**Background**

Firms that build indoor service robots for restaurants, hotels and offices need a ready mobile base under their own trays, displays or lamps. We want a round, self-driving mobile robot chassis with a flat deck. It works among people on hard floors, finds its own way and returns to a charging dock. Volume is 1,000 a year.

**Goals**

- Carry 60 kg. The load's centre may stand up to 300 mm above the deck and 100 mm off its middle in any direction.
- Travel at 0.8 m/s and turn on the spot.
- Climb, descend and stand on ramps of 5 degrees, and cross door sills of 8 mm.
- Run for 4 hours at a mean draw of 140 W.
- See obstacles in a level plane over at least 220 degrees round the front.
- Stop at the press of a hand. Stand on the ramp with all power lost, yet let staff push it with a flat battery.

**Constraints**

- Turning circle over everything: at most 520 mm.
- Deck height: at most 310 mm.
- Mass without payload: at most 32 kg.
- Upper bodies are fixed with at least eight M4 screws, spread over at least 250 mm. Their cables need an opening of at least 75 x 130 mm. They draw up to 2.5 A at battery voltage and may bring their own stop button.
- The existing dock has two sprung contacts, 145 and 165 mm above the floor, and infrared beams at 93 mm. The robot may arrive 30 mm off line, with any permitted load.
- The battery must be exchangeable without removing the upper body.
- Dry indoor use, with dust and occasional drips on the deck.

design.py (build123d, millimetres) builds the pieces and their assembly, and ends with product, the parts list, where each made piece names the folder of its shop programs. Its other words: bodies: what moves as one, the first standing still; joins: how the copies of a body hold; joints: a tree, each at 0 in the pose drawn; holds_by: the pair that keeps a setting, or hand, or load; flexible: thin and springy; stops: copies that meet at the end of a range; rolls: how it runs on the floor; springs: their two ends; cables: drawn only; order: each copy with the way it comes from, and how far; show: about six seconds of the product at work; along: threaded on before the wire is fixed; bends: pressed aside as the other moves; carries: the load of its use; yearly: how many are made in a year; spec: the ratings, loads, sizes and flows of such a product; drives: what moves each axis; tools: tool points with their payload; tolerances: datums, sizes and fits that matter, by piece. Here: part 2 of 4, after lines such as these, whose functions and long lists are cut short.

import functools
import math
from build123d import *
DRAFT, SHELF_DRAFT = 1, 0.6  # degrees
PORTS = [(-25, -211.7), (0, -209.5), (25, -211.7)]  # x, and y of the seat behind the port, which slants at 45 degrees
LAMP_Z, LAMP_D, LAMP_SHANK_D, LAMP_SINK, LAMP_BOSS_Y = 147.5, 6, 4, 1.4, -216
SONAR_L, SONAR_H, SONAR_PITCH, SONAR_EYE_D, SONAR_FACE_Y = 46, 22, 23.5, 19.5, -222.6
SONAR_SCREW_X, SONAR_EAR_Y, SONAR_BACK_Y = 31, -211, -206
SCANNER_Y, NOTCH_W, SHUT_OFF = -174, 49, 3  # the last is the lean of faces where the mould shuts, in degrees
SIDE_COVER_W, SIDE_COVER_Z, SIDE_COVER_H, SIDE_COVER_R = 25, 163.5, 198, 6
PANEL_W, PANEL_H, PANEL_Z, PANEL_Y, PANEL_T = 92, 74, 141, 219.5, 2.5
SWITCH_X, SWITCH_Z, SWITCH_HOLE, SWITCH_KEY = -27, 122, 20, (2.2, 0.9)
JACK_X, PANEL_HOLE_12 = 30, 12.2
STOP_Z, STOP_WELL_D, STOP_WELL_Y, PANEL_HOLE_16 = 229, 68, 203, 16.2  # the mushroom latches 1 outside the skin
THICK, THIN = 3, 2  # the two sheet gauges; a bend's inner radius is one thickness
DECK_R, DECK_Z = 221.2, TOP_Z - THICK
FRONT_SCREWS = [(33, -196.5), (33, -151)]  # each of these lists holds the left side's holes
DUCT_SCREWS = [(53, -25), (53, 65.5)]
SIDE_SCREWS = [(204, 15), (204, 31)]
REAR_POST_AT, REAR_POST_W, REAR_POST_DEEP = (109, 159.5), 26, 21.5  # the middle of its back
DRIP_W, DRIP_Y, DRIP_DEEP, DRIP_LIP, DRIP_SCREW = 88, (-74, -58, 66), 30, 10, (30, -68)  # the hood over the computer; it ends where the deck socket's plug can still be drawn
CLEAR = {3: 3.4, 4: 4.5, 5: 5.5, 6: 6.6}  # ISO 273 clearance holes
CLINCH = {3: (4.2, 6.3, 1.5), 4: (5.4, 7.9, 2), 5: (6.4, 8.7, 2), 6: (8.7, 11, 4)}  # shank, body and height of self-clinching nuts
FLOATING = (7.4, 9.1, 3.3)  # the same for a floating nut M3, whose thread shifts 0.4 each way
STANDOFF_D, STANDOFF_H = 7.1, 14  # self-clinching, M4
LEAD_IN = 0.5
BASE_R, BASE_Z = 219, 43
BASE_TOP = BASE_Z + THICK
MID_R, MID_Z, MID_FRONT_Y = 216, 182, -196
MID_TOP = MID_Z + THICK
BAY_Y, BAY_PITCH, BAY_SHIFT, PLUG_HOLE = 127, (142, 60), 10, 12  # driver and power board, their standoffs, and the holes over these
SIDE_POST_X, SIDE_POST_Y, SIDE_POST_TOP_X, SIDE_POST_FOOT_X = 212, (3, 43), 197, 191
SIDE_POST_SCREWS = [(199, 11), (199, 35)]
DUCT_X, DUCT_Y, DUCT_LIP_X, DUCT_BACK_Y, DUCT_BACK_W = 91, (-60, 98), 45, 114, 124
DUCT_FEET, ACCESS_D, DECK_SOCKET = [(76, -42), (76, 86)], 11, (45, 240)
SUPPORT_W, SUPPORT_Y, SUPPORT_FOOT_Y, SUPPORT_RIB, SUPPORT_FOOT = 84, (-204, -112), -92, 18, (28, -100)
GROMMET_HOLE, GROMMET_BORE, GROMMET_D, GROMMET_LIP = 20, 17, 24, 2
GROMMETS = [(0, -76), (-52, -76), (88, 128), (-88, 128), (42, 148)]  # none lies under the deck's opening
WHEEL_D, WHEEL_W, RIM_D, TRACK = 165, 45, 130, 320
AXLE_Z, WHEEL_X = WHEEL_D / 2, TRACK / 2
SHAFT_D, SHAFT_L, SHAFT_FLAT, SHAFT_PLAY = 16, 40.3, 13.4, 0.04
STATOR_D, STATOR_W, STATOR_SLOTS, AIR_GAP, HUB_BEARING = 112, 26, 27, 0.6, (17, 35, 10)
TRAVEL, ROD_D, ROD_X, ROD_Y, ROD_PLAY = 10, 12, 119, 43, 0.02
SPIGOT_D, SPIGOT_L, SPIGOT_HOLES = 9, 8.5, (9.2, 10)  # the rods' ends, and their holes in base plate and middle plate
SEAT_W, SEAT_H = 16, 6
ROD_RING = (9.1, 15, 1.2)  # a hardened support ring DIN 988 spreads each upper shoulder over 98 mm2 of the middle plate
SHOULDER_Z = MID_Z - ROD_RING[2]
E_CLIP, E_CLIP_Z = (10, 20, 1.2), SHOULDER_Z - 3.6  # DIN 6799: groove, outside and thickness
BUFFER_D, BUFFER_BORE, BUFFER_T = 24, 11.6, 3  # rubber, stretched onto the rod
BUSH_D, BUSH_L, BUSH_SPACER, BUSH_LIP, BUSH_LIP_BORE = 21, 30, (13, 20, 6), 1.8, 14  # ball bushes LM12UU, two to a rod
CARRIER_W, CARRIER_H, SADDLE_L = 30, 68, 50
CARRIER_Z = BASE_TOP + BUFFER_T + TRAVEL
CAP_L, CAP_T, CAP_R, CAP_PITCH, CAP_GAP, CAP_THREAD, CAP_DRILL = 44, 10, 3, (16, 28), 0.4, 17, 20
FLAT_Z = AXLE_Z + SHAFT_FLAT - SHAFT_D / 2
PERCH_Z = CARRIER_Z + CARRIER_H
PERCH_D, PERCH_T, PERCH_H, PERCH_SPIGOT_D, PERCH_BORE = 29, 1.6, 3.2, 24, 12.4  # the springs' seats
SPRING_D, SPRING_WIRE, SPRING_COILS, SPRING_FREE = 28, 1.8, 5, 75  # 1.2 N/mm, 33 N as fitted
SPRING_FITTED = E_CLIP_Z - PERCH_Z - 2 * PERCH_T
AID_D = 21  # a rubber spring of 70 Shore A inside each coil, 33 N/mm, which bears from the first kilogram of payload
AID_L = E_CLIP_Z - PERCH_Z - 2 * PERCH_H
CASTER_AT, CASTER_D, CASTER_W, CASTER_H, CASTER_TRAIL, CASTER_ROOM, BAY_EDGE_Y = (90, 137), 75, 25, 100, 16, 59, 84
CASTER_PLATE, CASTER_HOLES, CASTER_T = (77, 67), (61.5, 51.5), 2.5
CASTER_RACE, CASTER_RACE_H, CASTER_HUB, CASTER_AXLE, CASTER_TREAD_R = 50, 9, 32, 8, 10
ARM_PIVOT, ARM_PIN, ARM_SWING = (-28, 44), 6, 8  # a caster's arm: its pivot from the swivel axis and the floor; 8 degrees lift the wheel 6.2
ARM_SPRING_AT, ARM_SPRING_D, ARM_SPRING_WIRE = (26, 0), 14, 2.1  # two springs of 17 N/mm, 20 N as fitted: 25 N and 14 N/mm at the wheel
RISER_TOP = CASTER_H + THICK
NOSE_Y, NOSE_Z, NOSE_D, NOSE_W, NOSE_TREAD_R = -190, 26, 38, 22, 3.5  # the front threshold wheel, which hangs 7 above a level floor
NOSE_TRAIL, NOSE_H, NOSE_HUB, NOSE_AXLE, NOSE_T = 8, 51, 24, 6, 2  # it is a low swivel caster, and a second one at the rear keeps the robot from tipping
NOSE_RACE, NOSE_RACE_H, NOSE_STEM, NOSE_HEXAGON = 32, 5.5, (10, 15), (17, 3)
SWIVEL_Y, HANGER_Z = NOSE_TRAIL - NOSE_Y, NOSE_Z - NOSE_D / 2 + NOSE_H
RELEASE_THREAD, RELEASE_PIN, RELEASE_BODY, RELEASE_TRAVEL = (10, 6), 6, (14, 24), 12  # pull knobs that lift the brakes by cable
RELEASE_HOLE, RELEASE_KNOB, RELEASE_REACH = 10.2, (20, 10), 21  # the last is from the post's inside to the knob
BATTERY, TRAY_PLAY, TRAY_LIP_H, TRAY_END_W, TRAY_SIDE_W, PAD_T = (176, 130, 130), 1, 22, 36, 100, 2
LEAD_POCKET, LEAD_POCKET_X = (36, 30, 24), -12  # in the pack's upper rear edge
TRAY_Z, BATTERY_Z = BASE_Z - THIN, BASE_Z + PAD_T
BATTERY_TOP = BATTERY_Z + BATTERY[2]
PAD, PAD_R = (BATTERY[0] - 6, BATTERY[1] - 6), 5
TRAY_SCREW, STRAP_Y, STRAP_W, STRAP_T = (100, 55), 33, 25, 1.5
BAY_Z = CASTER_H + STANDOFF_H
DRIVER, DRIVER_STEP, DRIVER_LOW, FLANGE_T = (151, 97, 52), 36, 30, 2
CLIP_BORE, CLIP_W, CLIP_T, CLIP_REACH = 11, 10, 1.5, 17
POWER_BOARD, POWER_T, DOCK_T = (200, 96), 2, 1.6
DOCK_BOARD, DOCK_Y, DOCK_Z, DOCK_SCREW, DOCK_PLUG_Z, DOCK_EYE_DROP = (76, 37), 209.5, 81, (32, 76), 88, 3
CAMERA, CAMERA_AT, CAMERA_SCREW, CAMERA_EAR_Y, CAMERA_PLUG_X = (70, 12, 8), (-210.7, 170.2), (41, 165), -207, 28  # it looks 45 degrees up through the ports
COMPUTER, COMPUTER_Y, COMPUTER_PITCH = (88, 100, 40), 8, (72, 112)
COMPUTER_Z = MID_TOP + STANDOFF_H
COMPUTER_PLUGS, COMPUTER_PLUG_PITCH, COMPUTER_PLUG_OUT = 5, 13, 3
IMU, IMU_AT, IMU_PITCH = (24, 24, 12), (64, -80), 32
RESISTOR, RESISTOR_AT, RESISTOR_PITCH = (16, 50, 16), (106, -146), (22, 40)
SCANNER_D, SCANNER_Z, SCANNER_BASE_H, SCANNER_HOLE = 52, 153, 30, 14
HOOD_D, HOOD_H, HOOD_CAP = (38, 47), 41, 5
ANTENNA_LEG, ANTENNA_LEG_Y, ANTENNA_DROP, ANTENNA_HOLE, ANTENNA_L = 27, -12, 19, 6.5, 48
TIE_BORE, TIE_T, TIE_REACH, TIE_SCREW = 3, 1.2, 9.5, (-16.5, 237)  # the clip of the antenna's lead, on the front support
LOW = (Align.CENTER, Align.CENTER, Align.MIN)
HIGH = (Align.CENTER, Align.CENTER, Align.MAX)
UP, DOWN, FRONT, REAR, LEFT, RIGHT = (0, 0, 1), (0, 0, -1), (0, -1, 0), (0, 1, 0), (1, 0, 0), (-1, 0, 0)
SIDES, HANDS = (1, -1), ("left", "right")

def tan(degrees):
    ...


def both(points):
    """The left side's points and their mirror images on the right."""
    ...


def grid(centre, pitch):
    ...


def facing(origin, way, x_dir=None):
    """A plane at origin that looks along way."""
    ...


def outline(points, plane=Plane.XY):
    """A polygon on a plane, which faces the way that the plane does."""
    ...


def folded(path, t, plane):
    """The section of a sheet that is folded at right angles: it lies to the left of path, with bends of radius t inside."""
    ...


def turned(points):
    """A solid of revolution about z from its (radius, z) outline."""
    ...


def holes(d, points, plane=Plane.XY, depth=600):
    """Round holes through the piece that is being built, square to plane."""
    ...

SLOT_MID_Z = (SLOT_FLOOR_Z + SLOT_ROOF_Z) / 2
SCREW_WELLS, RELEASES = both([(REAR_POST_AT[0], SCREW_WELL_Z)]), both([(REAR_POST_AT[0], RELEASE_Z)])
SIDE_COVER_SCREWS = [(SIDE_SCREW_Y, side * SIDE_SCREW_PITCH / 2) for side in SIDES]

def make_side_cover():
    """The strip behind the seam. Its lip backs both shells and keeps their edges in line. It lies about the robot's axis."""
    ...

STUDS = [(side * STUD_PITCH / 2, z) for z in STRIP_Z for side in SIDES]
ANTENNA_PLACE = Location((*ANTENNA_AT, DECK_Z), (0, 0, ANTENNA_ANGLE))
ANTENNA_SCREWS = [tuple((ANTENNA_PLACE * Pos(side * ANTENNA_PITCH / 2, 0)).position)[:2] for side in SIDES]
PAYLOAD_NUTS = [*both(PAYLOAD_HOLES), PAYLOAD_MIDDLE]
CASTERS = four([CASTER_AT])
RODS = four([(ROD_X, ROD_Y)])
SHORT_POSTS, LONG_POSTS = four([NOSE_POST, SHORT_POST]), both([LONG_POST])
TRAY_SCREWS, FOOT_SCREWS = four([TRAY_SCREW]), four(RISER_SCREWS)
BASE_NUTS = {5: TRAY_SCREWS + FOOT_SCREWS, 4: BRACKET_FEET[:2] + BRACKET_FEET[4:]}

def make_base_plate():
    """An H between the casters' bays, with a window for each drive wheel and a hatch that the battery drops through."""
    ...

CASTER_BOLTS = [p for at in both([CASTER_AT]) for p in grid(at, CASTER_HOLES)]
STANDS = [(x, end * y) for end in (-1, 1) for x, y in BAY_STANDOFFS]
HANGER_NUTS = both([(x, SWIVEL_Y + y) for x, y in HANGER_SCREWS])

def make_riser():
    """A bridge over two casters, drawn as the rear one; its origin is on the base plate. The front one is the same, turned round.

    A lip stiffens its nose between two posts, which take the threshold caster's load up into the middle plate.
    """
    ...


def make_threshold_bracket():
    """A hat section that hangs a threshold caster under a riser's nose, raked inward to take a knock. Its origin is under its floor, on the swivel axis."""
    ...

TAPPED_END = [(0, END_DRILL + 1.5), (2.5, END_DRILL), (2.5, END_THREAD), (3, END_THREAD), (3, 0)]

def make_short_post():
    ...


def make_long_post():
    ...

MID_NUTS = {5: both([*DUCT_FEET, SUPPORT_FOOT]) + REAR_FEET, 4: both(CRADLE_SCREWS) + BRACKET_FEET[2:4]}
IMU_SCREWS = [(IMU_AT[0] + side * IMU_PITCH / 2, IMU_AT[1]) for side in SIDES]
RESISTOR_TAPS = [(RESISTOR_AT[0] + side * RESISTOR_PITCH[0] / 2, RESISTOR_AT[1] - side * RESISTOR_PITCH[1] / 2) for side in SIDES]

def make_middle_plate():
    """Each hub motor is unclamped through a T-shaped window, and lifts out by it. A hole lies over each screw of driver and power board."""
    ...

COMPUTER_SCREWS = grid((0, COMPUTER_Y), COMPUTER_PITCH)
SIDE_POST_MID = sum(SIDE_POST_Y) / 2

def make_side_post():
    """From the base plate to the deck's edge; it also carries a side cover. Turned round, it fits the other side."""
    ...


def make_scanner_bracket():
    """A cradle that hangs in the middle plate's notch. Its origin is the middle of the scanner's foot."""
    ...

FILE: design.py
def make_battery_tray():
    """Closes the hatch from below: its lips pass through, and its ears are screwed under the base plate."""
    x, y = BATTERY[0] / 2 + TRAY_PLAY + THIN, BATTERY[1] / 2 + TRAY_PLAY + THIN
    floor_x, floor_y = x - 2 * THIN - 0.5, y - 2 * THIN - 0.5
    with BuildPart() as tray:
        Box(2 * floor_x, 2 * floor_y, THIN, align=LOW)
        extrude(folded([(-y, TRAY_LIP_H), (-y, 0), (y, 0), (y, TRAY_LIP_H)], THIN, Plane.YZ), amount=TRAY_SIDE_W / 2, both=True)
        extrude(folded([(-x, TRAY_LIP_H), (-x, 0), (x, 0), (x, TRAY_LIP_H)], THIN, Plane.XZ), amount=TRAY_END_W / 2, both=True)
        with BuildSketch():  # ears, and the edges that the straps go round
            with Locations((0, TRAY_SCREW[1]), (0, -TRAY_SCREW[1])):
                SlotCenterToCenter(2 * TRAY_SCREW[0], 2 * (floor_y - TRAY_SCREW[1]))
            with Locations((0, STRAP_Y + 1), (0, -STRAP_Y - 1)):
                Rectangle(BATTERY[0], STRAP_W + 3)
        extrude(amount=THIN)
        holes(CLEAR[5], TRAY_SCREWS)
    return tray.part


def make_battery_pad():
    with BuildPart() as pad:
        with BuildSketch():
            RectangleRounded(*PAD, PAD_R)
        extrude(amount=PAD_T)
    return pad.part


# ======== Suspension

ROD_PAIR = [(0, side * ROD_Y) for side in SIDES]
CAP_SCREWS = grid((0, 0), CAP_PITCH)
SADDLE_Z = FLAT_Z - CAP_GAP - CARRIER_Z


def make_rod_seat():
    """Sets the two guide rods of one side apart, in reamed holes: one lies under the base plate and one on the middle plate."""
    with BuildPart() as seat:
        with BuildSketch():
            SlotCenterToCenter(2 * ROD_Y, SEAT_W, rotation=90)
        extrude(amount=SEAT_H)
        with Locations(*[(x, y, SEAT_H) for x, y in ROD_PAIR]):
            CounterSinkHole(SPIGOT_D / 2, SPIGOT_D / 2 + LEAD_IN, counter_sink_angle=90)
    return seat.part


ROD_L, GROOVE_W = SHOULDER_Z - BASE_TOP, E_CLIP[2] + 0.05
SPIGOTS = (SPIGOT_L, SPIGOT_L + ROD_RING[2])  # lower and upper; the upper one also passes the support ring


def make_guide_rod():
    """Its shoulders lie between the plates, the lower one on z = 0. A spigot passes through each plate into a rod seat; the groove takes an E-clip."""
    r, spigot, groove = (ROD_D - ROD_PLAY) / 2, (SPIGOT_D - ROD_PLAY) / 2, E_CLIP_Z - BASE_TOP
    lower, upper = ([(u, z - length) for u, z in TAPPED_END] + [(spigot - LEAD_IN, -length), (spigot, LEAD_IN - length), (spigot, 0), (r - LEAD_IN / 2, 0), (r, LEAD_IN / 2)] for length in SPIGOTS)
    notch = [(r, groove), (E_CLIP[0] / 2, groove), (E_CLIP[0] / 2, groove + GROOVE_W), (r, groove + GROOVE_W)]
    return turned(lower + notch + [(u, ROD_L - z) for u, z in upper[::-1]])


def make_motor_bracket():
    """Slides on the two rods; the motor's shaft lies in the half-round seat of its saddle. The bushes stand on a lip, and a spring seat closes each bore."""
    with BuildPart() as bracket:
        with BuildSketch():
            SlotCenterToCenter(2 * ROD_Y, CARRIER_W, rotation=90)
        extrude(amount=CARRIER_H)
        with Locations((0, 0, SADDLE_Z)):
            Box(2 * CARRIER_W, SADDLE_L, CARRIER_H, align=LOW, mode=Mode.SUBTRACT)
        with BuildSketch(Plane.YZ):
            with Locations((0, AXLE_Z - CARRIER_Z + SHAFT_D)):
                SlotCenterToCenter(2 * SHAFT_D, SHAFT_D, rotation=90)
        extrude(amount=CARRIER_W, both=True, mode=Mode.SUBTRACT)
        holes(BUSH_LIP_BORE, ROD_PAIR)
        with Locations(*[(x, y, CARRIER_H) for x, y in ROD_PAIR]):
            CounterSinkHole(BUSH_D / 2, BUSH_D / 2 + LEAD_IN, CARRIER_H - BUSH_LIP, counter_sink_angle=90)
        with Locations(*[(x, y, SADDLE_Z) for x, y in CAP_SCREWS]):  # M6
            add(turned([(0, 0), (3, 0), (3, -CAP_THREAD), (2.5, -CAP_THREAD), (2.5, -CAP_DRILL), (0, -CAP_DRILL - 0.9)]), mode=Mode.SUBTRACT)
    return bracket.part


def make_clamp_cap():
    """Bears on the flat of the motor's shaft."""
    with BuildPart() as cap:
        with BuildSketch():
            RectangleRounded(CARRIER_W, CAP_L, CAP_R)
        extrude(amount=CAP_T)
        holes(CLEAR[6], CAP_SCREWS)
    return cap.part


def make_spring_seat():
    """Centres one end of a coil spring; the spring aid bears on its spigot."""
    lean = tan(0.6 * DRAFT)
    return turned([(PERCH_BORE / 2 + PERCH_H * lean, 0), (PERCH_D / 2, 0), (PERCH_D / 2, PERCH_T), (PERCH_SPIGOT_D / 2 + (PERCH_H - PERCH_T) * lean, PERCH_T), (PERCH_SPIGOT_D / 2, PERCH_H), (PERCH_BORE / 2, PERCH_H)])


def sleeve(bore, d, length):
    with BuildPart() as tube:
        Cylinder(d / 2, length, align=LOW)
        Hole(bore / 2)
    return tube.part


def make_stop_washer():
    return sleeve(BUFFER_BORE, BUFFER_D, BUFFER_T)


def make_spring_aid():
    """Passes two thirds of the payload to the drive wheel, and ends the wheel's rise."""
    return sleeve(BUFFER_BORE, AID_D, AID_L)


def make_spring():
    return sleeve(SPRING_D - 2 * SPRING_WIRE, SPRING_D, SPRING_FITTED)


# ======== Circuit boards

POWER_HOLES = grid((0, BAY_SHIFT), BAY_PITCH)
DOCK_HOLES = both([(DOCK_SCREW[0], DOCK_SCREW[1] - DOCK_Z)])


def bare_board(size, t, points, d):
    with BuildPart() as board:
        Box(*size, t, align=LOW)
        holes(d, points)
    return board.part


def make_power_board():
    return bare_board(POWER_BOARD, POWER_T, POWER_HOLES, 4.3)


def make_docking_board():
    return bare_board(DOCK_BOARD, DOCK_T, DOCK_HOLES, 3.2)


# ======== Bought units

HUB_SHOULDER = WHEEL_X - ROD_X - CARRIER_W / 2  # from the wheel's middle to the motor bracket
HUB_BEARING_Z = (1 - WHEEL_W / 2, WHEEL_W / 2 - 2.5 - HUB_BEARING[2])
MAGNET_R = STATOR_D / 2 + AIR_GAP


def make_hub_stator():
    """The fixed part of a hub motor. z points outboard from the wheel's middle, and the flat faces +x."""
    end, seat = -HUB_SHOULDER - SHAFT_L, HUB_BEARING[0] / 2 - 0.02
    with BuildPart() as stator:
        add(turned([(0, end), (SHAFT_D / 2 - 1, end), ((SHAFT_D - SHAFT_PLAY) / 2, end + 1), ((SHAFT_D - SHAFT_PLAY) / 2, -HUB_SHOULDER), (11, -HUB_SHOULDER),
                    (11, HUB_BEARING_Z[0] - 0.1), (seat, HUB_BEARING_Z[0] - 0.1), (seat, HUB_BEARING_Z[1] + HUB_BEARING[2]), (0, HUB_BEARING_Z[1] + HUB_BEARING[2])]))
        with Locations((FLAT_Z - AXLE_Z, 0, -HUB_SHOULDER)):
            Box(SHAFT_D, SHAFT_D, SHAFT_L, align=(Align.MIN, Align.CENTER, Align.MAX), mode=Mode.SUBTRACT)
        with BuildSketch():  # laminations
            Circle(STATOR_D / 2)
            with PolarLocations(STATOR_D / 2, STATOR_SLOTS):
                Rectangle(26, 3, mode=Mode.SUBTRACT)
            Circle(STATOR_D / 2 - 20, mode=Mode.SUBTRACT)
        extrude(amount=STATOR_W / 2, both=True)
        Cylinder(STATOR_D / 2 - 19, 4)
        with Locations((0, 0, HUB_BEARING_Z[0] + HUB_BEARING[2] + 0.1)):  # the boss between the bearings
            Cylinder(11, HUB_BEARING_Z[1] - HUB_BEARING_Z[0] - HUB_BEARING[2] - 0.2, align=LOW)
    return stator.part


def make_hub_rotor():
    """The rim with its magnet ring, and the outer side wall."""
    half, seat, z = WHEEL_W / 2, HUB_BEARING[1] / 2, HUB_BEARING_Z[1]
    return turned([(0, half), (26, half), (30, half - 2), (RIM_D / 2, half - 2), (RIM_D / 2, 5 - half), (MAGNET_R + 3, 5 - half), (MAGNET_R + 3, -STATOR_W / 2), (MAGNET_R, -STATOR_W / 2),
                   (MAGNET_R, STATOR_W / 2), (MAGNET_R + 3, STATOR_W / 2), (MAGNET_R + 3, half - 5), (seat + 4, half - 5), (seat + 4, z), (seat, z), (seat, z + HUB_BEARING[2]),
                   (seat - 3, z + HUB_BEARING[2]), (seat - 3, half - 2), (0, half - 2)])


def make_hub_cover():
    half, seat, z = WHEEL_W / 2, HUB_BEARING[1] / 2, HUB_BEARING_Z[0]
    with BuildPart() as cover:
        add(turned([(11.5, -half - 1), (24, -half - 1), (28, 2 - half), (RIM_D / 2, 2 - half), (RIM_D / 2, 5 - half), (seat + 4, 5 - half), (seat + 4, z + HUB_BEARING[2]),
                    (seat, z + HUB_BEARING[2]), (seat, z), (seat - 3, z), (seat - 3, z - 0.5), (11.5, z - 0.5)]))
        with Locations((0, 0, 2 - half)), PolarLocations(RIM_D / 2 - 4, 6):  # screw heads
            Cylinder(2.8, 2, align=HIGH)
    return cover.part


def make_hub_brake():
    """The brake's magnet, on the stator's web, and its plate, which springs press on the rotor's side wall while the coil is dead."""
    bore, magnet, face = HUB_BEARING[1] / 2 + 5.5, STATOR_D / 2 - 20.5, WHEEL_W / 2 - 5.2
    return turned([(bore, 2), (magnet, 2), (magnet, face - 3), (STATOR_D / 2, face - 3), (STATOR_D / 2, face), (bore, face)])


def make_hub_bearing():
    return sleeve(*HUB_BEARING)


def make_ball_bush():
    with BuildPart() as bush:
        Cylinder(BUSH_D / 2 - 0.01, BUSH_L, align=LOW)
        chamfer(bush.edges().filter_by(GeomType.CIRCLE), 0.4)
        Hole(ROD_D / 2 + 0.02)
    return bush.part


def make_tyre():
    with BuildPart() as tyre:
        with BuildSketch(Plane.XZ) as section:
            with Locations((RIM_D / 2, 0)):
                Rectangle((WHEEL_D - RIM_D) / 2, WHEEL_W, align=(Align.MIN, Align.CENTER))
            fillet(section.vertices().group_by(Axis.X)[-1], 9)
            with Locations((WHEEL_D / 2, -7), (WHEEL_D / 2, 7)):
                Rectangle(5, 3, mode=Mode.SUBTRACT)
        revolve(axis=Axis.Z)
    return tyre.part


CASTER_CROWN = CASTER_T + CASTER_RACE_H
CASTER_AXLE_AT, ARM_PIVOT_AT = (0, CASTER_TRAIL, CASTER_D / 2 - CASTER_H), (0, ARM_PIVOT[0], ARM_PIVOT[1] - CASTER_H)
ARM_SPRINGS, ARM_SPRING_Z = both([ARM_SPRING_AT]), (ARM_PIVOT[1] + CASTER_T, CASTER_H - CASTER_CROWN - CASTER_T)


def make_caster_plate():
    """Its top lies on z = 0, and z is the swivel axis."""
    with BuildPart() as plate:
        with BuildSketch():
            RectangleRounded(*CASTER_PLATE, 2.5 * CASTER_T)
        extrude(amount=-CASTER_T)
        holes(CLEAR[6], grid((0, 0), CASTER_HOLES))
        with Locations((0, 0, -CASTER_T)):  # upper ball race
            Cone(0.46 * CASTER_RACE, 0.36 * CASTER_RACE, 0.48 * CASTER_RACE_H, align=HIGH)
            Cylinder(CASTER_AXLE / 2 + 1, CASTER_CROWN + 0.2, align=HIGH)
        with Locations((0, 0, -CASTER_CROWN - CASTER_T - 0.2)):  # the king pin's head
            Cone(0.6 * CASTER_AXLE, 0.8 * CASTER_AXLE + 1, 0.3 * CASTER_AXLE, align=HIGH)
    return plate.part


def bolt_through(at, d, grip):
    """A bolt along x with its head and nut, in the piece that is being built."""
    with Locations(facing(at, LEFT)):
        Cylinder(d / 2, grip)
    for way in (LEFT, RIGHT):
        add(facing(at, way).offset(grip / 2).location * panel_nut(1, 1.6 * d, 0.65 * d))


def make_caster_fork():
    """A crown with two legs for the arm's pivot. Through each spring runs a pin, whose head ends the arm's droop and whose sleeve ends its rise."""
    _, y, z = ARM_PIVOT_AT
    inside, under, sleeve_r = CASTER_HUB + 2 * CASTER_T + 1, -CASTER_CROWN - CASTER_T, ARM_SPRING_D / 2 - ARM_SPRING_WIRE - 0.3
    bump = z + CASTER_T / math.cos(math.radians(ARM_SWING)) + (ARM_SPRING_AT[1] + sleeve_r - y) * tan(ARM_SWING)
    with BuildPart() as fork:
        with BuildSketch(Plane.XZ):
            with Locations((0, -CASTER_CROWN - CASTER_H)):
                RectangleRounded(inside + 2 * CASTER_T, 2 * CASTER_H, 2 * CASTER_T)
                RectangleRounded(inside, 2 * (CASTER_H - CASTER_T), CASTER_T, mode=Mode.SUBTRACT)
        extrude(amount=CASTER_D, both=True)
        with BuildSketch(Plane.YZ):
            back = ARM_SPRING_AT[1] - ARM_SPRING_D / 2 - 2
            add(outline([(y - 2, -CASTER_CROWN), (y - ARM_PIN, z), (y + ARM_PIN, z), (back, -CASTER_CROWN - CASTER_RACE_H), (back, -CASTER_CROWN)]))
            with Locations((y, z)):
                Circle(1.2 * ARM_PIN)
        extrude(amount=CASTER_D, both=True, mode=Mode.INTERSECT)
        with BuildSketch(Plane.XY.offset(under)):
            Circle(CASTER_RACE / 2)
            with Locations((0, ARM_SPRING_AT[1])):
                SlotCenterToCenter(2 * ARM_SPRING_AT[0], ARM_SPRING_D + 2)
        extrude(amount=CASTER_T)
        with Locations((0, 0, -CASTER_CROWN)):  # lower ball race
            Cone(CASTER_RACE / 2, 0.46 * CASTER_RACE, 0.5 * CASTER_RACE_H, align=LOW)
            Cylinder(CASTER_AXLE / 2 + 1.1, 3 * CASTER_RACE_H, mode=Mode.SUBTRACT)
        bolt_through(ARM_PIVOT_AT, ARM_PIN, inside + 2 * CASTER_T)
        with Locations(*ARM_SPRINGS):
            add(turned([(0, under), (sleeve_r, under), (sleeve_r, bump), (2.5, bump), (2.5, z), (5, z), (5, z - 3), (0, z - 3)]))
    return fork.part


def make_caster_arm():
    """Two links that trail from the pivot to the axle, each with a tab for a spring."""
    pivot, axle = Vector(ARM_PIVOT_AT[1:]), Vector(CASTER_AXLE_AT[1:])
    with BuildPart() as arm:
        with BuildSketch(Plane.YZ):
            SlotCenterPoint((pivot + axle) / 2, axle, 2.4 * ARM_PIN)
        extrude(amount=CASTER_HUB / 2 + CASTER_T, both=True)
        with BuildSketch(Plane.XY.offset(ARM_PIVOT_AT[2])):
            with Locations((0, ARM_SPRING_AT[1])):
                SlotCenterToCenter(2 * ARM_SPRING_AT[0], ARM_SPRING_D + 1)
        extrude(amount=CASTER_T)
        Box(CASTER_HUB, 2 * CASTER_H, 2 * CASTER_H, mode=Mode.SUBTRACT)
        holes(7, ARM_SPRINGS)
        holes(ARM_PIN + 0.1, [ARM_PIVOT_AT[1:]], Plane.YZ)
        bolt_through(CASTER_AXLE_AT, CASTER_AXLE, CASTER_HUB + 2 * CASTER_T)
    return arm.part


def make_caster_spring():
    return sleeve(ARM_SPRING_D - 2 * ARM_SPRING_WIRE, ARM_SPRING_D, ARM_SPRING_Z[1] - ARM_SPRING_Z[0])


def small_wheel(d, width, tread_r, hub, bore):
    with BuildPart() as wheel:
        Cylinder(d / 2, width)
        fillet(wheel.edges().filter_by(GeomType.CIRCLE), tread_r)
        with Locations((0, 0, width / 2), (0, 0, -width / 2)):
            Cylinder(0.33 * d, 0.3 * width, mode=Mode.SUBTRACT)
        Cylinder(0.75 * bore + 1, hub)
        Hole(bore / 2 + 0.1)
    return wheel.part


def make_caster_wheel():
    return small_wheel(CASTER_D, CASTER_W, CASTER_TREAD_R, CASTER_HUB - 0.4, CASTER_AXLE)


NOSE_CROWN, NOSE_AXLE_AT = -NOSE_HEXAGON[1] - NOSE_RACE_H, (0, NOSE_TRAIL, NOSE_D / 2 - NOSE_H)


def make_threshold_stem():
    """The fixed part of a threshold caster: a stem M10 on a hexagon, whose top lies on z = 0, the upper ball race and the king pin."""
    (d, length), (flats, high), under = NOSE_STEM, NOSE_HEXAGON, NOSE_CROWN - NOSE_T - 0.2
    with BuildPart() as stem:
        add(turned([(0, length), (d / 2 - 1, length), (d / 2, length - 1), (d / 2, -high), (0.38 * NOSE_RACE, -high), (0.46 * NOSE_RACE, -high - 0.48 * NOSE_RACE_H),
                    (4, -high - 0.48 * NOSE_RACE_H), (4, under), (6, under), (4.5, under - 1.3), (0, under - 1.3)]))
        with BuildSketch():
            RegularPolygon(flats / 2, 6, major_radius=False)
        extrude(amount=-high)
    return stem.part


def make_threshold_fork():
    """The lower ball race on a crown, and two legs that are riveted to the axle."""
    _, y, z = NOSE_AXLE_AT
    wide, reach = NOSE_HUB + 2 * NOSE_T, 0.25 * NOSE_RACE
    with BuildPart() as fork:
        with BuildSketch(Plane.YZ):
            add(outline([(-reach, NOSE_CROWN), (-reach, NOSE_CROWN - 2 * NOSE_T), (y - NOSE_AXLE, z), (y + NOSE_AXLE, z), (reach, NOSE_CROWN - 2 * NOSE_T), (reach, NOSE_CROWN)]))
            with Locations((y, z)):
                Circle(NOSE_AXLE)
        extrude(amount=wide / 2, both=True)
        with Locations((0, 0, NOSE_CROWN - NOSE_T)):
            Box(NOSE_HUB, 2 * NOSE_D, 2 * NOSE_D, align=HIGH, mode=Mode.SUBTRACT)
            Cylinder(NOSE_RACE / 2, NOSE_T, align=LOW)
        with Locations((0, 0, NOSE_CROWN)):
            Cone(NOSE_RACE / 2, 0.46 * NOSE_RACE, 0.5 * NOSE_RACE_H, align=LOW)
            Cylinder(4.1, 3 * NOSE_T, mode=Mode.SUBTRACT)
        with Locations(facing(NOSE_AXLE_AT, LEFT)):
            Cylinder(NOSE_AXLE / 2, wide)
        with Locations(*[facing(NOSE_AXLE_AT, way).offset(wide / 2) for way in (LEFT, RIGHT)]):
            Cone(0.8 * NOSE_AXLE, 0.55 * NOSE_AXLE, 1.5, align=LOW)
    return fork.part


def make_threshold_wheel():
    return small_wheel(NOSE_D, NOSE_W, NOSE_TREAD_R, NOSE_HUB - 0.4, NOSE_AXLE)


SCANNER_SCREWS = [(side * SCANNER_HOLE, -side * SCANNER_HOLE) for side in SIDES]
SCANNER_SPINDLE_D, SCANNER_PLUG_Z = 8, 21


def make_scanner_base():
    with BuildPart() as base:
        Cylinder(SCANNER_D / 2, SCANNER_BASE_H, align=LOW)
        chamfer(base.edges().group_by(Axis.Z)[-1], 2)
        holes(3, SCANNER_SCREWS, depth=14)
        with Locations((0, 0, SCANNER_BASE_H)):  # the seat of the mirror's spindle
            Cylinder(SCANNER_SPINDLE_D / 2 + 0.05, 18, align=HIGH, mode=Mode.SUBTRACT)
        with Locations((0, SCANNER_D / 2, SCANNER_PLUG_Z)):  # five-pin plug
            Box(14, 8, 6)
    return base.part


def make_scanner_window():
    r0, r1 = HOOD_D[0] / 2, HOOD_D[1] / 2
    return turned([(r0, 0), (r1, HOOD_H), (r1, HOOD_H + HOOD_CAP - 1), (r1 - 1, HOOD_H + HOOD_CAP), (0, HOOD_H + HOOD_CAP), (0, HOOD_H), (r1 - 1.5, HOOD_H), (r0 - 1.5, 0)])


def make_scanner_mirror():
    """The rotor: a 45 degree mirror on a spindle. Its origin is the top of the scanner's base."""
    with BuildPart() as rotor:
        with Locations((0, 0, 0.1)):
            Cylinder(HOOD_D[0] / 2 - 6, HOOD_H - 0.4, align=LOW)
            Cylinder(SCANNER_SPINDLE_D / 2, 17, align=HIGH)
        split(bisect_by=facing((0, 0, SLOT_MID_Z - SCANNER_Z - SCANNER_BASE_H), (0, 1, -1)))
    return rotor.part


SONAR_DEEP, SONAR_EAR, SONAR_PLUG_OUT = SONAR_BACK_Y - SONAR_FACE_Y, SONAR_EAR_Y - SONAR_FACE_Y, 6


def make_sonar_housing():
    """Its face lies on z = 0 and looks along +z."""
    with BuildPart() as housing:
        with BuildSketch():
            SlotOverall(SONAR_L, SONAR_H)
        extrude(amount=-SONAR_DEEP)
        with BuildSketch(Plane.XY.offset(-SONAR_EAR)):
            SlotCenterToCenter(2 * SONAR_SCREW_X, 9)
        extrude(amount=-FLANGE_T)
        with Locations((0, 0, -SONAR_DEEP)):  # four-pin socket
            Box(12, 6, SONAR_PLUG_OUT, align=HIGH)
        holes(CLEAR[3], both([(SONAR_SCREW_X, 0)]))
        holes(SONAR_EYE_D, both([(SONAR_PITCH / 2, 0)]), depth=20)
    return housing.part


def make_sonar_transducer():
    r = SONAR_EYE_D / 2
    return turned([(0, -10), (r, -10), (r, 0.6), (r - 0.4, 1), (r - 2, 1), (r - 2, 0), (0, 0)])


CAMERA_FACE, CAMERA_PLUG_OUT, LAMP_L = facing((0, *CAMERA_AT), (0, -1, 1)), 2, 18


def make_depth_camera():
    """Two imagers with a projector between them, in a frame with two ears. It lies about the robot's axis."""
    with BuildPart() as camera:
        with Locations(CAMERA_FACE):
            Box(*CAMERA, align=HIGH)
        chamfer(camera.edges().filter_by(Axis.X), 1)
        with BuildSketch(facing((0, CAMERA_EAR_Y, CAMERA_SCREW[1]), REAR)):
            SlotCenterToCenter(2 * CAMERA_SCREW[0], 8)
        extrude(amount=FLANGE_T)
        with Locations(CAMERA_FACE.location * Pos(CAMERA_PLUG_X, 0, -CAMERA[2])):  # USB socket
            Box(10, 5, CAMERA_PLUG_OUT, align=HIGH)
        holes(6, [(x, 0) for x, _ in PORTS], CAMERA_FACE, 1)
        holes(CLEAR[3], both([CAMERA_SCREW]), Plane.XZ)
    return camera.part


def make_status_lamp():
    """Its bezel seats on z = 0, and its tail ends in a two-pin socket."""
    r = LAMP_SHANK_D / 2
    return turned([(0, 0.6), (LAMP_D / 2 - 0.3, 0.6), (LAMP_D / 2 - 0.3, 0), (r - 0.02, 0), (r - 0.02, -7), (r - 0.2, -8), (r - 0.2, -LAMP_L), (0, -LAMP_L)])


def make_battery():
    """Its leads leave rearward from a pocket, where they fold away while the pack passes the hatch."""
    with BuildPart() as pack:
        Box(*BATTERY, align=LOW)
        fillet(pack.edges(), 4)
        with Locations((LEAD_POCKET_X, BATTERY[1] / 2, BATTERY[2])):
            Box(*LEAD_POCKET, align=(Align.CENTER, Align.MAX, Align.MAX), mode=Mode.SUBTRACT)
    return pack.part


def make_strap():
    """A hook-and-loop strap round the battery and its tray; its origin is under the tray."""
    high = BATTERY_TOP - TRAY_Z
    with BuildPart() as strap:
        with BuildSketch(Plane.XZ) as loop:
            for grow, mode in ((STRAP_T, Mode.ADD), (0, Mode.SUBTRACT)):
                with BuildSketch(mode=mode) as side:
                    with Locations((0, high / 2)):
                        Rectangle(BATTERY[0] + 2 * grow, high + 2 * grow)
                    fillet(side.vertices().group_by(Axis.Y)[-1], 4 + grow)
                    if grow:
                        fillet(side.vertices().group_by(Axis.Y)[0], grow)
        extrude(amount=STRAP_W / 2, both=True)
    return strap.part


def finned(size, pitch, depth):
    """Cooling grooves along y in the top of the case that is being built."""
    with Locations((0, 0, size[2])), GridLocations(pitch, 0, int(size[0] / pitch) - 1, 1):
        Box(pitch * 0.6, 3 * size[1], depth, align=HIGH, mode=Mode.SUBTRACT)


DRIVER_CASE_W = BAY_PITCH[0] - 12
DRIVER_PLUG_X, DRIVER_PLUG_Y, DRIVER_PLUG_W, DRIVER_PLUG_H = 52, (DRIVER_STEP - DRIVER[1]) / 2, 24, 9


def make_motor_driver():
    """A finned case on a flange; its terminals stand on the low step at -y, each side of the scanner."""
    with BuildPart() as driver:
        Box(DRIVER[0], DRIVER[1], FLANGE_T, align=LOW)
        Box(DRIVER_CASE_W, DRIVER[1], DRIVER_LOW, align=LOW)
        with Locations((0, DRIVER_STEP / 2)):
            Box(DRIVER_CASE_W, DRIVER[1] - DRIVER_STEP, DRIVER[2], align=LOW)
        finned((DRIVER_CASE_W, *DRIVER[1:]), 10, 12)
        with Locations(*[(x, y, DRIVER_LOW) for x, y in both([(DRIVER_PLUG_X, DRIVER_PLUG_Y)])]):
            Box(DRIVER_PLUG_W, DRIVER_STEP - 4, DRIVER_PLUG_H, align=LOW)
        holes(CLEAR[4], grid((0, -BAY_SHIFT), BAY_PITCH))
    return driver.part


def make_computer():
    with BuildPart() as computer:
        Box(*COMPUTER, align=LOW)
        Box(COMPUTER[0], COMPUTER_PITCH[1] + 10, FLANGE_T, align=LOW)
        finned(COMPUTER, 8, 8)
        with Locations((0, 0, COMPUTER[2] / 2)), GridLocations(COMPUTER_PLUG_PITCH, COMPUTER[1], COMPUTER_PLUGS, 2):  # plugs
            Box(10, 2 * COMPUTER_PLUG_OUT, 9)
        holes(CLEAR[4], grid((0, 0), COMPUTER_PITCH))
    return computer.part


def make_inertial_unit():
    with BuildPart() as unit:
        Box(*IMU, align=LOW)
        with BuildSketch():
            SlotCenterToCenter(IMU_PITCH, 8)
        extrude(amount=FLANGE_T)
        holes(CLEAR[3], both([(IMU_PITCH / 2, 0)]))
    return unit.part


RESISTOR_SCREWS = [(side * RESISTOR_PITCH[0] / 2, side * RESISTOR_PITCH[1] / 2) for side in SIDES]


def make_brake_resistor():
    with BuildPart() as resistor:
        Box(*RESISTOR, align=LOW)
        chamfer(resistor.edges().filter_by(Axis.Y).group_by(Axis.Z)[-1], 4)
        with Locations(*RESISTOR_SCREWS):
            Box(8, 10, FLANGE_T, align=LOW)
        with Locations(facing((0, 0, RESISTOR[2] / 2), REAR)):
            Cylinder(1.5, RESISTOR[1] + 16)
        holes(CLEAR[3], RESISTOR_SCREWS)
    return resistor.part


def make_antenna():
    """A stub on an SMA bulkhead socket; its shoulder lies on z = 0."""
    return turned([(0, -10), (3.17, -10), (3.17, 0), (4.5, 0), (4.5, 10), (3.5, ANTENNA_L - 2), (2, ANTENNA_L), (0, ANTENNA_L)])


def panel_nut(d, flats, height):
    with BuildPart() as nut:
        with BuildSketch():
            RegularPolygon(flats / 2, 6, major_radius=False)
            Circle(d / 2, mode=Mode.SUBTRACT)
        extrude(amount=height)
    return nut.part


def make_charge_socket():
    return turned([(0, -19), (4, -19), (4, -14), (6, -14), (6, 0), (7, 0), (7, 1.5), (6.5, 2), (2.9, 2), (2.9, -9), (1.25, -9), (1.25, 0), (0, 0)])


def gx16_pins(d, z, length, mode):
    """Seven contacts on a circle and one in the middle."""
    with Locations((0, 0, z)):
        Cylinder(d / 2, length, align=LOW, mode=mode)
        with PolarLocations(3.8, 7):
            Cylinder(d / 2, length, align=LOW, mode=mode)


def make_deck_socket():
    """GX16 with eight pins: two for each pole, and two for each stop loop. Its flange lies behind the panel, on z = 0."""
    with BuildPart() as socket:
        add(turned([(0, -7.5), (8, -7.5), (8, -2.5), (9.5, -2.5), (9.5, 0), (8, 0), (8, 11.5), (6.6, 11.5), (6.6, 1), (0, 1)]))
        gx16_pins(1, -12, 21.5, Mode.ADD)
    return socket.part

def make_bridging_plug():
    """Closes both stop loops until an upper body brings its own button."""
    with BuildPart() as plug:
        add(turned([(0, 1), (6.45, 1), (6.45, 11.5), (8, 11.5), (8, 5.5), (9.5, 5.5), (9.5, 15), (8.5, 15), (8.5, 30), (6, 36), (0, 36)]))
        gx16_pins(1.1, 1, 9, Mode.SUBTRACT)
    return plug.part


RELEASE_DEEP, RELEASE_STUD = RELEASE_BODY[1] + 6, (5, 6)


def make_release_body():
    """A threaded guide, whose shoulder lies on z = 0; the cable's sheath is swaged into its tail."""
    (d, length), (across, deep), bore = RELEASE_THREAD, RELEASE_BODY, RELEASE_PIN / 2 + 0.05
    return turned([(0, -RELEASE_DEEP), (3, -RELEASE_DEEP), (3, -deep), (5, -deep), (5, -4), (across / 2, -4), (across / 2, 0), (d / 2, 0), (d / 2, length), (bore, length), (bore, 2 - deep), (0, 2 - deep)])


def make_release_plunger():
    """It pulls the cable's wire, and ends in a stud for the knob."""
    r, (d, length) = RELEASE_PIN / 2, RELEASE_STUD
    return turned([(0, 2 - RELEASE_BODY[1]), (r, 2 - RELEASE_BODY[1]), (r, RELEASE_REACH), (d / 2, RELEASE_REACH), (d / 2, RELEASE_REACH + length), (0, RELEASE_REACH + length)])


def make_release_head():
    """A knob with finger flutes; its origin is its seat on the plunger."""
    (d, high), (stud, length) = RELEASE_KNOB, RELEASE_STUD
    with BuildPart() as knob:
        add(turned([(stud / 2, 0), (d / 4, 0), (d / 2, 0.4 * high), (d / 2, high - 1), (d / 2 - 1, high), (0, high), (0, length + 2), (stud / 2, length + 2)]))
        with PolarLocations(d / 2 + 1.5, 8):
            Cylinder(2.5, high, align=LOW, mode=Mode.SUBTRACT)
    return knob.part


STOP_TRAVEL, STOP_RISE, STOP_DEEP, STOP_TABS = 4, 27, 34, 8


def make_stop_body():
    """Its collar seats on the panel at z = 0."""
    return turned([(0, -9.5), (8, -9.5), (8, 0), (10, 0), (10, 4), (9, 5), (6.7, 5), (6.7, -STOP_TRAVEL + 4), (0, -STOP_TRAVEL + 4)])


def make_stop_head():
    with BuildPart() as head:
        with Locations((0, 0, STOP_RISE)):
            Cylinder(15, 14, align=HIGH)
            fillet(head.edges().group_by(Axis.Z)[-1], 7)
            Cylinder(6.56, STOP_RISE - STOP_TRAVEL, align=HIGH)
    return head.part


def make_stop_contacts():
    with BuildPart() as contacts:
        with Locations((0, 0, -9.5)):
            Box(20, 20, STOP_DEEP - 15.5, align=HIGH)
            fillet(contacts.edges().filter_by(Axis.Z), 2)
            with GridLocations(STOP_TABS, STOP_TABS, 2, 2):
                Box(2.8, 0.5, STOP_DEEP - 9.5, align=HIGH)
    return contacts.part


ROCKER_R, SWITCH_DEEP = 8.3, 22


def make_switch_body():
    r = SWITCH_HOLE / 2 - 0.15
    with BuildPart() as body:
        add(turned([(0, -14), (r, -14), (r, 0), (11.5, 0), (11.5, 1), (10.5, 2), (0, 2)]))
        for side in SIDES:  # sprung wings
            extrude(outline([(side * x, z) for x, z in ((r - 1, -PANEL_T), (r + 0.1, -PANEL_T), (r + 0.75, -PANEL_T - 0.3), (r - 0.2, -13), (r - 1, -13))], Plane.XZ), amount=2.5, both=True)
        with Locations((0, r)):  # key
            Box(SWITCH_KEY[0] - 0.3, 2 * SWITCH_KEY[1] - 0.1, 4, align=HIGH)
        Sphere(ROCKER_R + 0.2, mode=Mode.SUBTRACT)
        with Locations((0, 0, -13)), GridLocations(0, 7, 1, 2):
            Box(4.8, 0.8, SWITCH_DEEP - 13, align=HIGH)
    return body.part


def make_switch_rocker():
    with BuildPart() as rocker:
        Sphere(ROCKER_R)
        with Locations((0, 0, -ROCKER_R / 2)):
            Box(3 * ROCKER_R, 3 * ROCKER_R, ROCKER_R, align=HIGH, mode=Mode.SUBTRACT)
        extrude(outline([(-10, 1.8), (0, 1.8), (10, 5.4), (10, 10), (-10, 10)], Plane.YZ), amount=10, both=True, mode=Mode.SUBTRACT)
    return rocker.part


NUT_H, LUG_T, BARREL_Z, LUG_L = 3.2, 0.8, 2.45, 18.3


def make_ring_terminal():
    with BuildPart() as terminal:
        with BuildSketch():
            Circle(4.25)
            Rectangle(12, 4, align=(Align.MIN, Align.CENTER))
        extrude(amount=LUG_T)
        holes(4.3, [(0, 0)])
        with Locations(facing((LUG_L, 0, BARREL_Z), LEFT)):
            Cylinder(2.4, 10.5, align=HIGH)
    return terminal.part


def p_clip(bore, t, reach, legs):
    """A P-clip whose closed legs are together that thick; its origin is under its screw hole, and its loop lies toward +x."""
    r = bore / 2 + t
    with BuildPart() as clip:
        with BuildSketch(Plane.XZ):
            with Locations((-CLIP_W / 2, 0)):
                Rectangle(reach + CLIP_W / 2, legs, align=Align.MIN)
            with Locations((reach, r)):
                Circle(r)
                Circle(bore / 2, mode=Mode.SUBTRACT)
        extrude(amount=CLIP_W / 2, both=True)
        holes(CLEAR[4], [(0, 0)])
    return clip.part


def make_cable_clip():
    return p_clip(CLIP_BORE, CLIP_T, CLIP_REACH, CLIP_T)


def make_antenna_clip():
    return p_clip(TIE_BORE, TIE_T, TIE_REACH, 2 * TIE_T)


def snap_in(hole, bore, head, floor):
    """A nylon part with four barbed fingers, in a plate whose top is z = 0. With a floor its head is closed."""
    bore, body, flange, barb = bore / 2, hole / 2 - 0.05, head / 2, hole / 2 + 0.45
    inside = [(bore, 0), (0, 0), (0, GROMMET_LIP)] if floor else [(bore, GROMMET_LIP - 1), (bore + 1, GROMMET_LIP)]
    with BuildPart() as part:
        add(turned([*inside, (flange, GROMMET_LIP), (flange, 0), (body, 0), (body, -THICK - 0.05), (barb, -THICK - 0.05), (barb, -THICK - 0.4),
                    (body - 0.4, -THICK - GROMMET_LIP), (bore, -THICK - GROMMET_LIP)]))
        for angle in (45, -45):
            Box(2 * head, 1.5, THICK + GROMMET_LIP, align=HIGH, rotation=(0, 0, angle), mode=Mode.SUBTRACT)
    return part.part


def make_grommet():
    return snap_in(GROMMET_HOLE, GROMMET_BORE, GROMMET_D, floor=False)


def make_hole_plug():
    return snap_in(PLUG_HOLE, PLUG_HOLE - 2.4, PLUG_HOLE + 3.5, floor=True)


# ======== Standard parts: a screw's origin is the face that bears, and its shank points to -z

BUTTON_HEAD = {3: (5.7, 1.65, 2), 4: (7.6, 2.2, 2.5), 5: (9.5, 2.75, 3), 6: (10.5, 3.3, 4)}  # ISO 7380: across, high, key
CAP_HEAD = {5: (8.5, 5, 4), 6: (10, 6, 5)}  # ISO 4762
PAN_HEAD = {2.9: (5.5, 2.4), 3.5: (6.6, 2.9)}


def socket_screw(d, length, head, top, key):
    with BuildPart() as screw:
        add(turned([(0, -length), (0.4 * d, -length), (d / 2, 0.1 * d - length), *head, (0, top)]))
        with BuildSketch(Plane.XY.offset(top)):
            RegularPolygon(key / 2, 6, major_radius=False)
        extrude(amount=-0.4 * d, mode=Mode.SUBTRACT)
    return screw.part


def make_button_screw(d, length):
    across, high, key = BUTTON_HEAD[d]
    return socket_screw(d, length, [(d / 2, 0), (across / 2, 0), (across / 2, 0.2 * high), (0.4 * across, 0.65 * high), (0.62 * key, high)], high, key)


def make_flanged_screw(d, length):
    """ISO 7380-2."""
    across, high, key = BUTTON_HEAD[d]
    return socket_screw(d, length, [(d / 2, 0), (0.65 * across, 0), (0.65 * across, 0.2 * d), (0.46 * across, 0.2 * d), (0.62 * key, high)], high, key)


def make_e_clip():
    groove, outside, t = E_CLIP
    with BuildPart() as clip:
        add(sleeve(groove, outside, t))
        Box(0.83 * groove, outside, 3 * t, align=(Align.CENTER, Align.MAX, Align.CENTER), mode=Mode.SUBTRACT)
    return clip.part


def make_cap_screw(d, length):
    across, high, key = CAP_HEAD[d]
    return socket_screw(d, length, [(d / 2, 0), (across / 2, 0), (across / 2, 0.9 * high), (0.45 * across, high)], high, key)


def make_countersunk_screw(d, length):
    return socket_screw(d, length, [(d / 2, -0.62 * d), (1.12 * d, 0)], 0, 2 * d / 3)


def make_tapping_screw(d, length):
    across, high = PAN_HEAD[d]
    with BuildPart() as screw:
        add(turned([(0, -length), (0.1 * d, -length), (d / 2, 0.8 * d - length), (d / 2, 0), (across / 2, 0), (across / 2, 0.58 * high), (across / 3, high), (0, high)]))
        with Locations((0, 0, high)):
            for angle in (0, 90):
                Box(d, 0.22 * d, high, rotation=(0, 0, angle), mode=Mode.SUBTRACT)
    return screw.part


def make_lock_nut(d, flats, hexagon, high):
    with BuildPart() as nut:
        add(panel_nut(d, flats, hexagon))
        Cylinder(0.47 * flats, high, align=LOW)
        Hole(d / 2)
    return nut.part


def make_clinch_nut(d, size=None):
    shank, body, high = size or CLINCH[d]
    return turned([(d / 2, -0.9), (shank / 2, -0.9), (shank / 2, 0), (body / 2, 0), (body / 2, high), (d / 2, high)])


def make_standoff():
    return turned([(2, 0), (STANDOFF_D / 2, 0), (STANDOFF_D / 2, STANDOFF_H), (2, STANDOFF_H)])


def make_stud():
    return turned([(0, 0), (2, 0), (2, 15.5), (1.55, 16), (0, 16)])


# ======== Assembly


def place(points, z, way=UP):
    """Places at points in plan, whose z axes look along way."""
    return [facing((x, y, z), way).location for x, y in points]


def upright(points, y, way):
    """Places at (x, z) points on a wall, whose z axes look along way."""
    return [facing((x, y, z), way).location for x, z in points]


def pressed(host, places):
    return [(host, spot) for spot in places]


def copies(places, piece):
    return [spot * piece for spot in places]


HUBS = [facing((side * WHEEL_X, 0, AXLE_Z), (side, 0, 0)).location for side in SIDES]
CARRIERS = both([(ROD_X, 0)])
RISERS = [Location((0, 0, BASE_TOP), (0, 0, angle)) for angle in (180, 0)]
SIDE_POSTS = [Location((side * SIDE_POST_X, SIDE_POST_MID, BASE_TOP), (0, 0, 90 - 90 * side)) for side in SIDES]
PANEL_PLACE = facing((0, PANEL_Y, PANEL_Z), REAR, RIGHT).location
SWITCH_PLACE, JACK_PLACE = (PANEL_PLACE * Pos(-x, SWITCH_Z - PANEL_Z) for x in (SWITCH_X, JACK_X))
RELEASE_Y = REAR_POST_AT[1] - THIN
SWIVELS = [(0, end * SWIVEL_Y) for end in (-1, 1)]
HANGER_BOLTS = [(x, end * y) for end in (-1, 1) for x, y in HANGER_NUTS]
STOP_PLACE = facing((0, STOP_WELL_Y, STOP_Z), REAR).location
SOCKET_PLACE = facing((DECK_SOCKET[0], DUCT_BACK_Y, DECK_SOCKET[1]), FRONT).location
STUB_PLACE = ANTENNA_PLACE * facing((0, ANTENNA_LEG_Y + THIN, -ANTENNA_DROP), REAR).location
RESISTOR_PLACE = facing((*RESISTOR_AT, MID_Z), DOWN).location
HOOD_Z = SCANNER_Z + SCANNER_BASE_H
PANEL_BACK = PANEL_Y - PANEL_T
LIVE_STUDS = [STUDS[0], STUDS[3]]  # each strip is wired at one of its studs
BOLTS = [(x, end * y) for end in (-1, 1) for x, y in CASTER_BOLTS]
CLIPS = [STANDS[1], STANDS[3]]  # under the driver's rear screws
CASTER_SPRINGS = [(x + u, y + v) for x, y in CASTERS for u, v in ARM_SPRINGS]
BUSH_Z = CARRIER_Z + BUSH_LIP
LUG_Y = PANEL_BACK - NUT_H  # a lug lies between two nuts, so that no plastic is in its joint
PRESS_NUTS = {  # by thread: the copy that each is pressed into, and its place
    6: pressed("Caster riser-1", place(BOLTS[:8], RISER_TOP)) + pressed("Caster riser-2", place(BOLTS[8:], RISER_TOP)),
    5: [*pressed("Base plate-1", place(TRAY_SCREWS, BASE_TOP) + place(FOOT_SCREWS, BASE_Z, DOWN)), *pressed("Middle plate-1", place(MID_NUTS[5], MID_Z, DOWN)),
        *pressed("Caster riser-1", place(HANGER_BOLTS[:4], RISER_TOP)), *pressed("Caster riser-2", place(HANGER_BOLTS[4:], RISER_TOP))],
    4: [*pressed("Base plate-1", place(BASE_NUTS[4], BASE_TOP)), *pressed("Middle plate-1", place(MID_NUTS[4], MID_Z, DOWN)), *pressed("Deck-1", place(PAYLOAD_NUTS, DECK_Z, DOWN)),
        *[(f"Side post-{k // 2 + 1}", spot) for k, spot in enumerate(place(both(SIDE_POST_SCREWS), BASE_TOP + THIN))],
        *[(f"Rear post-{k + 1}", spot) for k, spot in enumerate(upright(SCREW_WELLS, REAR_POST_AT[1] - THIN, FRONT))],
        *pressed("Front support-1", upright([TIE_SCREW], SUPPORT_Y[1] - THIN, FRONT))],
    3: [*pressed("Antenna bracket-1", place(ANTENNA_SCREWS, DECK_Z - THIN, DOWN)), *pressed("Drip hood-1", place(both([DRIP_SCREW]), DECK_Z - THIN, DOWN)),
        *[(f"Side post-{k // 2 + 1}", spot) for k, spot in enumerate(place(both(SIDE_SCREWS), DECK_Z - THIN, DOWN))]],
}
FLOATING_NUTS = pressed("Deck support-1", place(both(DUCT_SCREWS), DECK_Z - THIN, DOWN)) + pressed("Front support-1", place(both(FRONT_SCREWS), DECK_Z - THIN, DOWN))

if __name__ == "__main__":
    m6x12, m5x10, m5x8, m4x8, m3x6 = (make_button_screw(*size) for size in ((6, 12), (5, 10), (5, 8), (4, 8), (3, 6)))
    st29, perch = make_tapping_screw(2.9, 9.5), make_spring_seat()
    assembly = Compound(children=[
        Pos(0, 0, BASE_Z) * make_base_plate(),  # Base plate-1
        *copies(RISERS, make_riser()),  # Caster riser
        *copies(place(FOOT_SCREWS, BASE_TOP + THICK), m5x8),  # Riser screw
        *copies([spot for _, spot in PRESS_NUTS[6]], make_clinch_nut(6)),  # Press nut M6
        *copies([spot for _, spot in PRESS_NUTS[5]], make_clinch_nut(5)),  # Press nut M5
        *copies([spot for _, spot in PRESS_NUTS[4]], make_clinch_nut(4)),  # Press nut M4
        *copies([spot for _, spot in PRESS_NUTS[3]], make_clinch_nut(3)),  # Press nut M3
        *copies([spot for _, spot in FLOATING_NUTS], make_clinch_nut(3, FLOATING)),  # Floating nut
        *copies(place(STANDS, CASTER_H) + place(COMPUTER_SCREWS, MID_TOP), make_standoff()),  # Standoff
        *copies(place(CASTERS, CASTER_H), make_caster_plate()),  # Caster plate
        *copies(place(CASTERS, CASTER_H), make_caster_fork()),  # Caster fork
        *copies(place(CASTERS, CASTER_H), make_caster_arm()),  # Caster arm
        *copies(place(CASTER_SPRINGS, ARM_SPRING_Z[0]), make_caster_spring()),  # Caster spring
        *copies(place([(x, y + CASTER_TRAIL) for x, y in CASTERS], CASTER_D / 2, LEFT), make_caster_wheel()),  # Caster wheel
        *copies(place(BOLTS, CASTER_H - CASTER_T, DOWN), make_button_screw(6, 10)),  # Caster screw
        *copies([Location((x, y, HANGER_Z), (0, 0, 180 * (y < 0))) for x, y in SWIVELS], make_threshold_bracket()),  # Threshold bracket
        *copies(place(HANGER_BOLTS, CASTER_H - THICK, DOWN), m5x10),  # Bracket screw
        *copies(place(SWIVELS, HANGER_Z), make_threshold_stem()),  # Threshold stem
        *copies(place(SWIVELS, HANGER_Z), make_threshold_fork()),  # Threshold fork
        *copies(place([(x, y + NOSE_TRAIL) for x, y in SWIVELS], NOSE_Z, LEFT), make_threshold_wheel()),  # Threshold wheel
        *copies(place(SWIVELS, HANGER_Z + THICK), make_lock_nut(10, 16, 8.4, 11.4)),  # Stem nut
        *copies(place(SHORT_POSTS, RISER_TOP), make_short_post()),  # Short post
        *copies(place(LONG_POSTS, BASE_TOP), make_long_post()),  # Long post
        *copies(place(SHORT_POSTS, CASTER_H, DOWN) + place(LONG_POSTS, BASE_Z, DOWN) + place(SHORT_POSTS + LONG_POSTS, MID_TOP), m6x12),  # Post screw
        *copies(place(CARRIERS, BASE_Z - SEAT_H) + place(CARRIERS, MID_TOP + SEAT_H, DOWN), make_rod_seat()),  # Rod seat
        *copies(place(RODS, BASE_TOP), make_guide_rod()),  # Guide rod
        *copies(place(RODS, SHOULDER_Z), sleeve(*ROD_RING)),  # Support ring
        *copies(place(RODS, BASE_Z - SEAT_H, DOWN) + place(RODS, MID_TOP + SEAT_H), make_flanged_screw(6, 12)),  # Rod screw
        *copies(place(CARRIERS, CARRIER_Z), make_motor_bracket()),  # Motor bracket
        *copies(place(RODS, BUSH_Z) + place(RODS, BUSH_Z + BUSH_L + BUSH_SPACER[2]), make_ball_bush()),  # Ball bush
        *copies(place(RODS, BUSH_Z + BUSH_L), sleeve(*BUSH_SPACER)),  # Bush spacer
        *copies(place(CARRIERS, FLAT_Z), make_clamp_cap()),  # Clamp cap
        *copies(place([p for at in CARRIERS for p in grid(at, CAP_PITCH)], FLAT_Z + CAP_T), make_cap_screw(6, 25)),  # Clamp screw
        *copies(HUBS, make_hub_stator()),  # Hub motor stator
        *copies(HUBS, make_hub_brake()),  # Hub motor brake
        *copies(HUBS, make_hub_rotor()),  # Hub motor rotor
        *copies(HUBS, make_hub_cover()),  # Hub motor cover
        *copies([hub * Pos(0, 0, z) for hub in HUBS for z in HUB_BEARING_Z], make_hub_bearing()),  # Hub motor bearing
        *copies(HUBS, make_tyre()),  # Tyre
        *copies(place(RODS, BASE_TOP), make_stop_washer()),  # Stop washer
        *copies(place(RODS, PERCH_Z) + place(RODS, E_CLIP_Z, DOWN), perch),  # Spring seat
        *copies(place(RODS, PERCH_Z + PERCH_T), make_spring()),  # Spring
        *copies(place(RODS, PERCH_Z + PERCH_H), make_spring_aid()),  # Spring aid
        *copies([Location((x, y, E_CLIP_Z), (0, 0, math.copysign(90, x))) for x, y in RODS], make_e_clip()),  # E-clip
        Pos(0, 0, TRAY_Z) * make_battery_tray(),  # Battery tray-1
        *copies(place(TRAY_SCREWS, TRAY_Z, DOWN), m5x8),  # Tray screw
        Pos(0, 0, BASE_Z) * make_battery_pad(),  # Battery pad-1
        Pos(0, 0, BATTERY_Z) * make_battery(),  # Battery-1
        *copies([Pos(0, side * STRAP_Y, TRAY_Z) for side in SIDES], make_strap()),  # Battery strap
        Pos(0, -BAY_Y, BAY_Z) * make_motor_driver(),  # Motor driver-1
        Pos(0, BAY_Y, BAY_Z) * make_power_board(),  # Power board-1
        *copies([Location((x, y, BAY_Z + FLANGE_T), (0, 0, 180 * (x < 0))) for x, y in CLIPS], make_cable_clip()),  # Cable clip
        *copies([Pos(*at, BAY_Z + FLANGE_T + CLIP_T * (at in CLIPS)) for at in STANDS[:4]] + place(STANDS[4:], BAY_Z + POWER_T) + place(COMPUTER_SCREWS, COMPUTER_Z + FLANGE_T), m4x8),  # Standoff screw
        *copies(SIDE_POSTS, make_side_post()),  # Side post
        *copies(place(both(SIDE_POST_SCREWS), BASE_Z, DOWN), m4x8),  # Side post screw
        *copies([Location((0, 0, SIDE_COVER_Z), (0, angle, 0)) for angle in (0, 180)], make_side_cover()),  # Side cover
        *copies([facing((side * (SIDE_POST_X - THIN), y, z + SIDE_COVER_Z), (-side, 0, 0)).location for side in SIDES for y, z in SIDE_COVER_SCREWS], st29),  # Side cover screw
        Pos(0, 0, MID_Z) * make_middle_plate(),  # Middle plate-1
        *copies(place(GROMMETS, MID_TOP), make_grommet()),  # Grommet
        *copies(place(STANDS, MID_TOP), make_hole_plug()),  # Hole plug
        RESISTOR_PLACE * make_brake_resistor(),  # Brake resistor-1
        *copies(place(RESISTOR_TAPS, MID_Z - FLANGE_T, DOWN), m3x6),  # Resistor screw
        Pos(*IMU_AT, MID_TOP) * make_inertial_unit(),  # Inertial unit-1
        *copies(place(IMU_SCREWS, MID_TOP + FLANGE_T), m3x6),  # Inertial unit screw
        Pos(0, SCANNER_Y, SCANNER_Z) * make_scanner_bracket(),  # Scanner bracket-1
        Pos(0, SCANNER_Y, SCANNER_Z) * make_scanner_base(),  # Laser scanner base-1
        Pos(0, SCANNER_Y, HOOD_Z) * make_scanner_window(),  # Laser scanner window-1
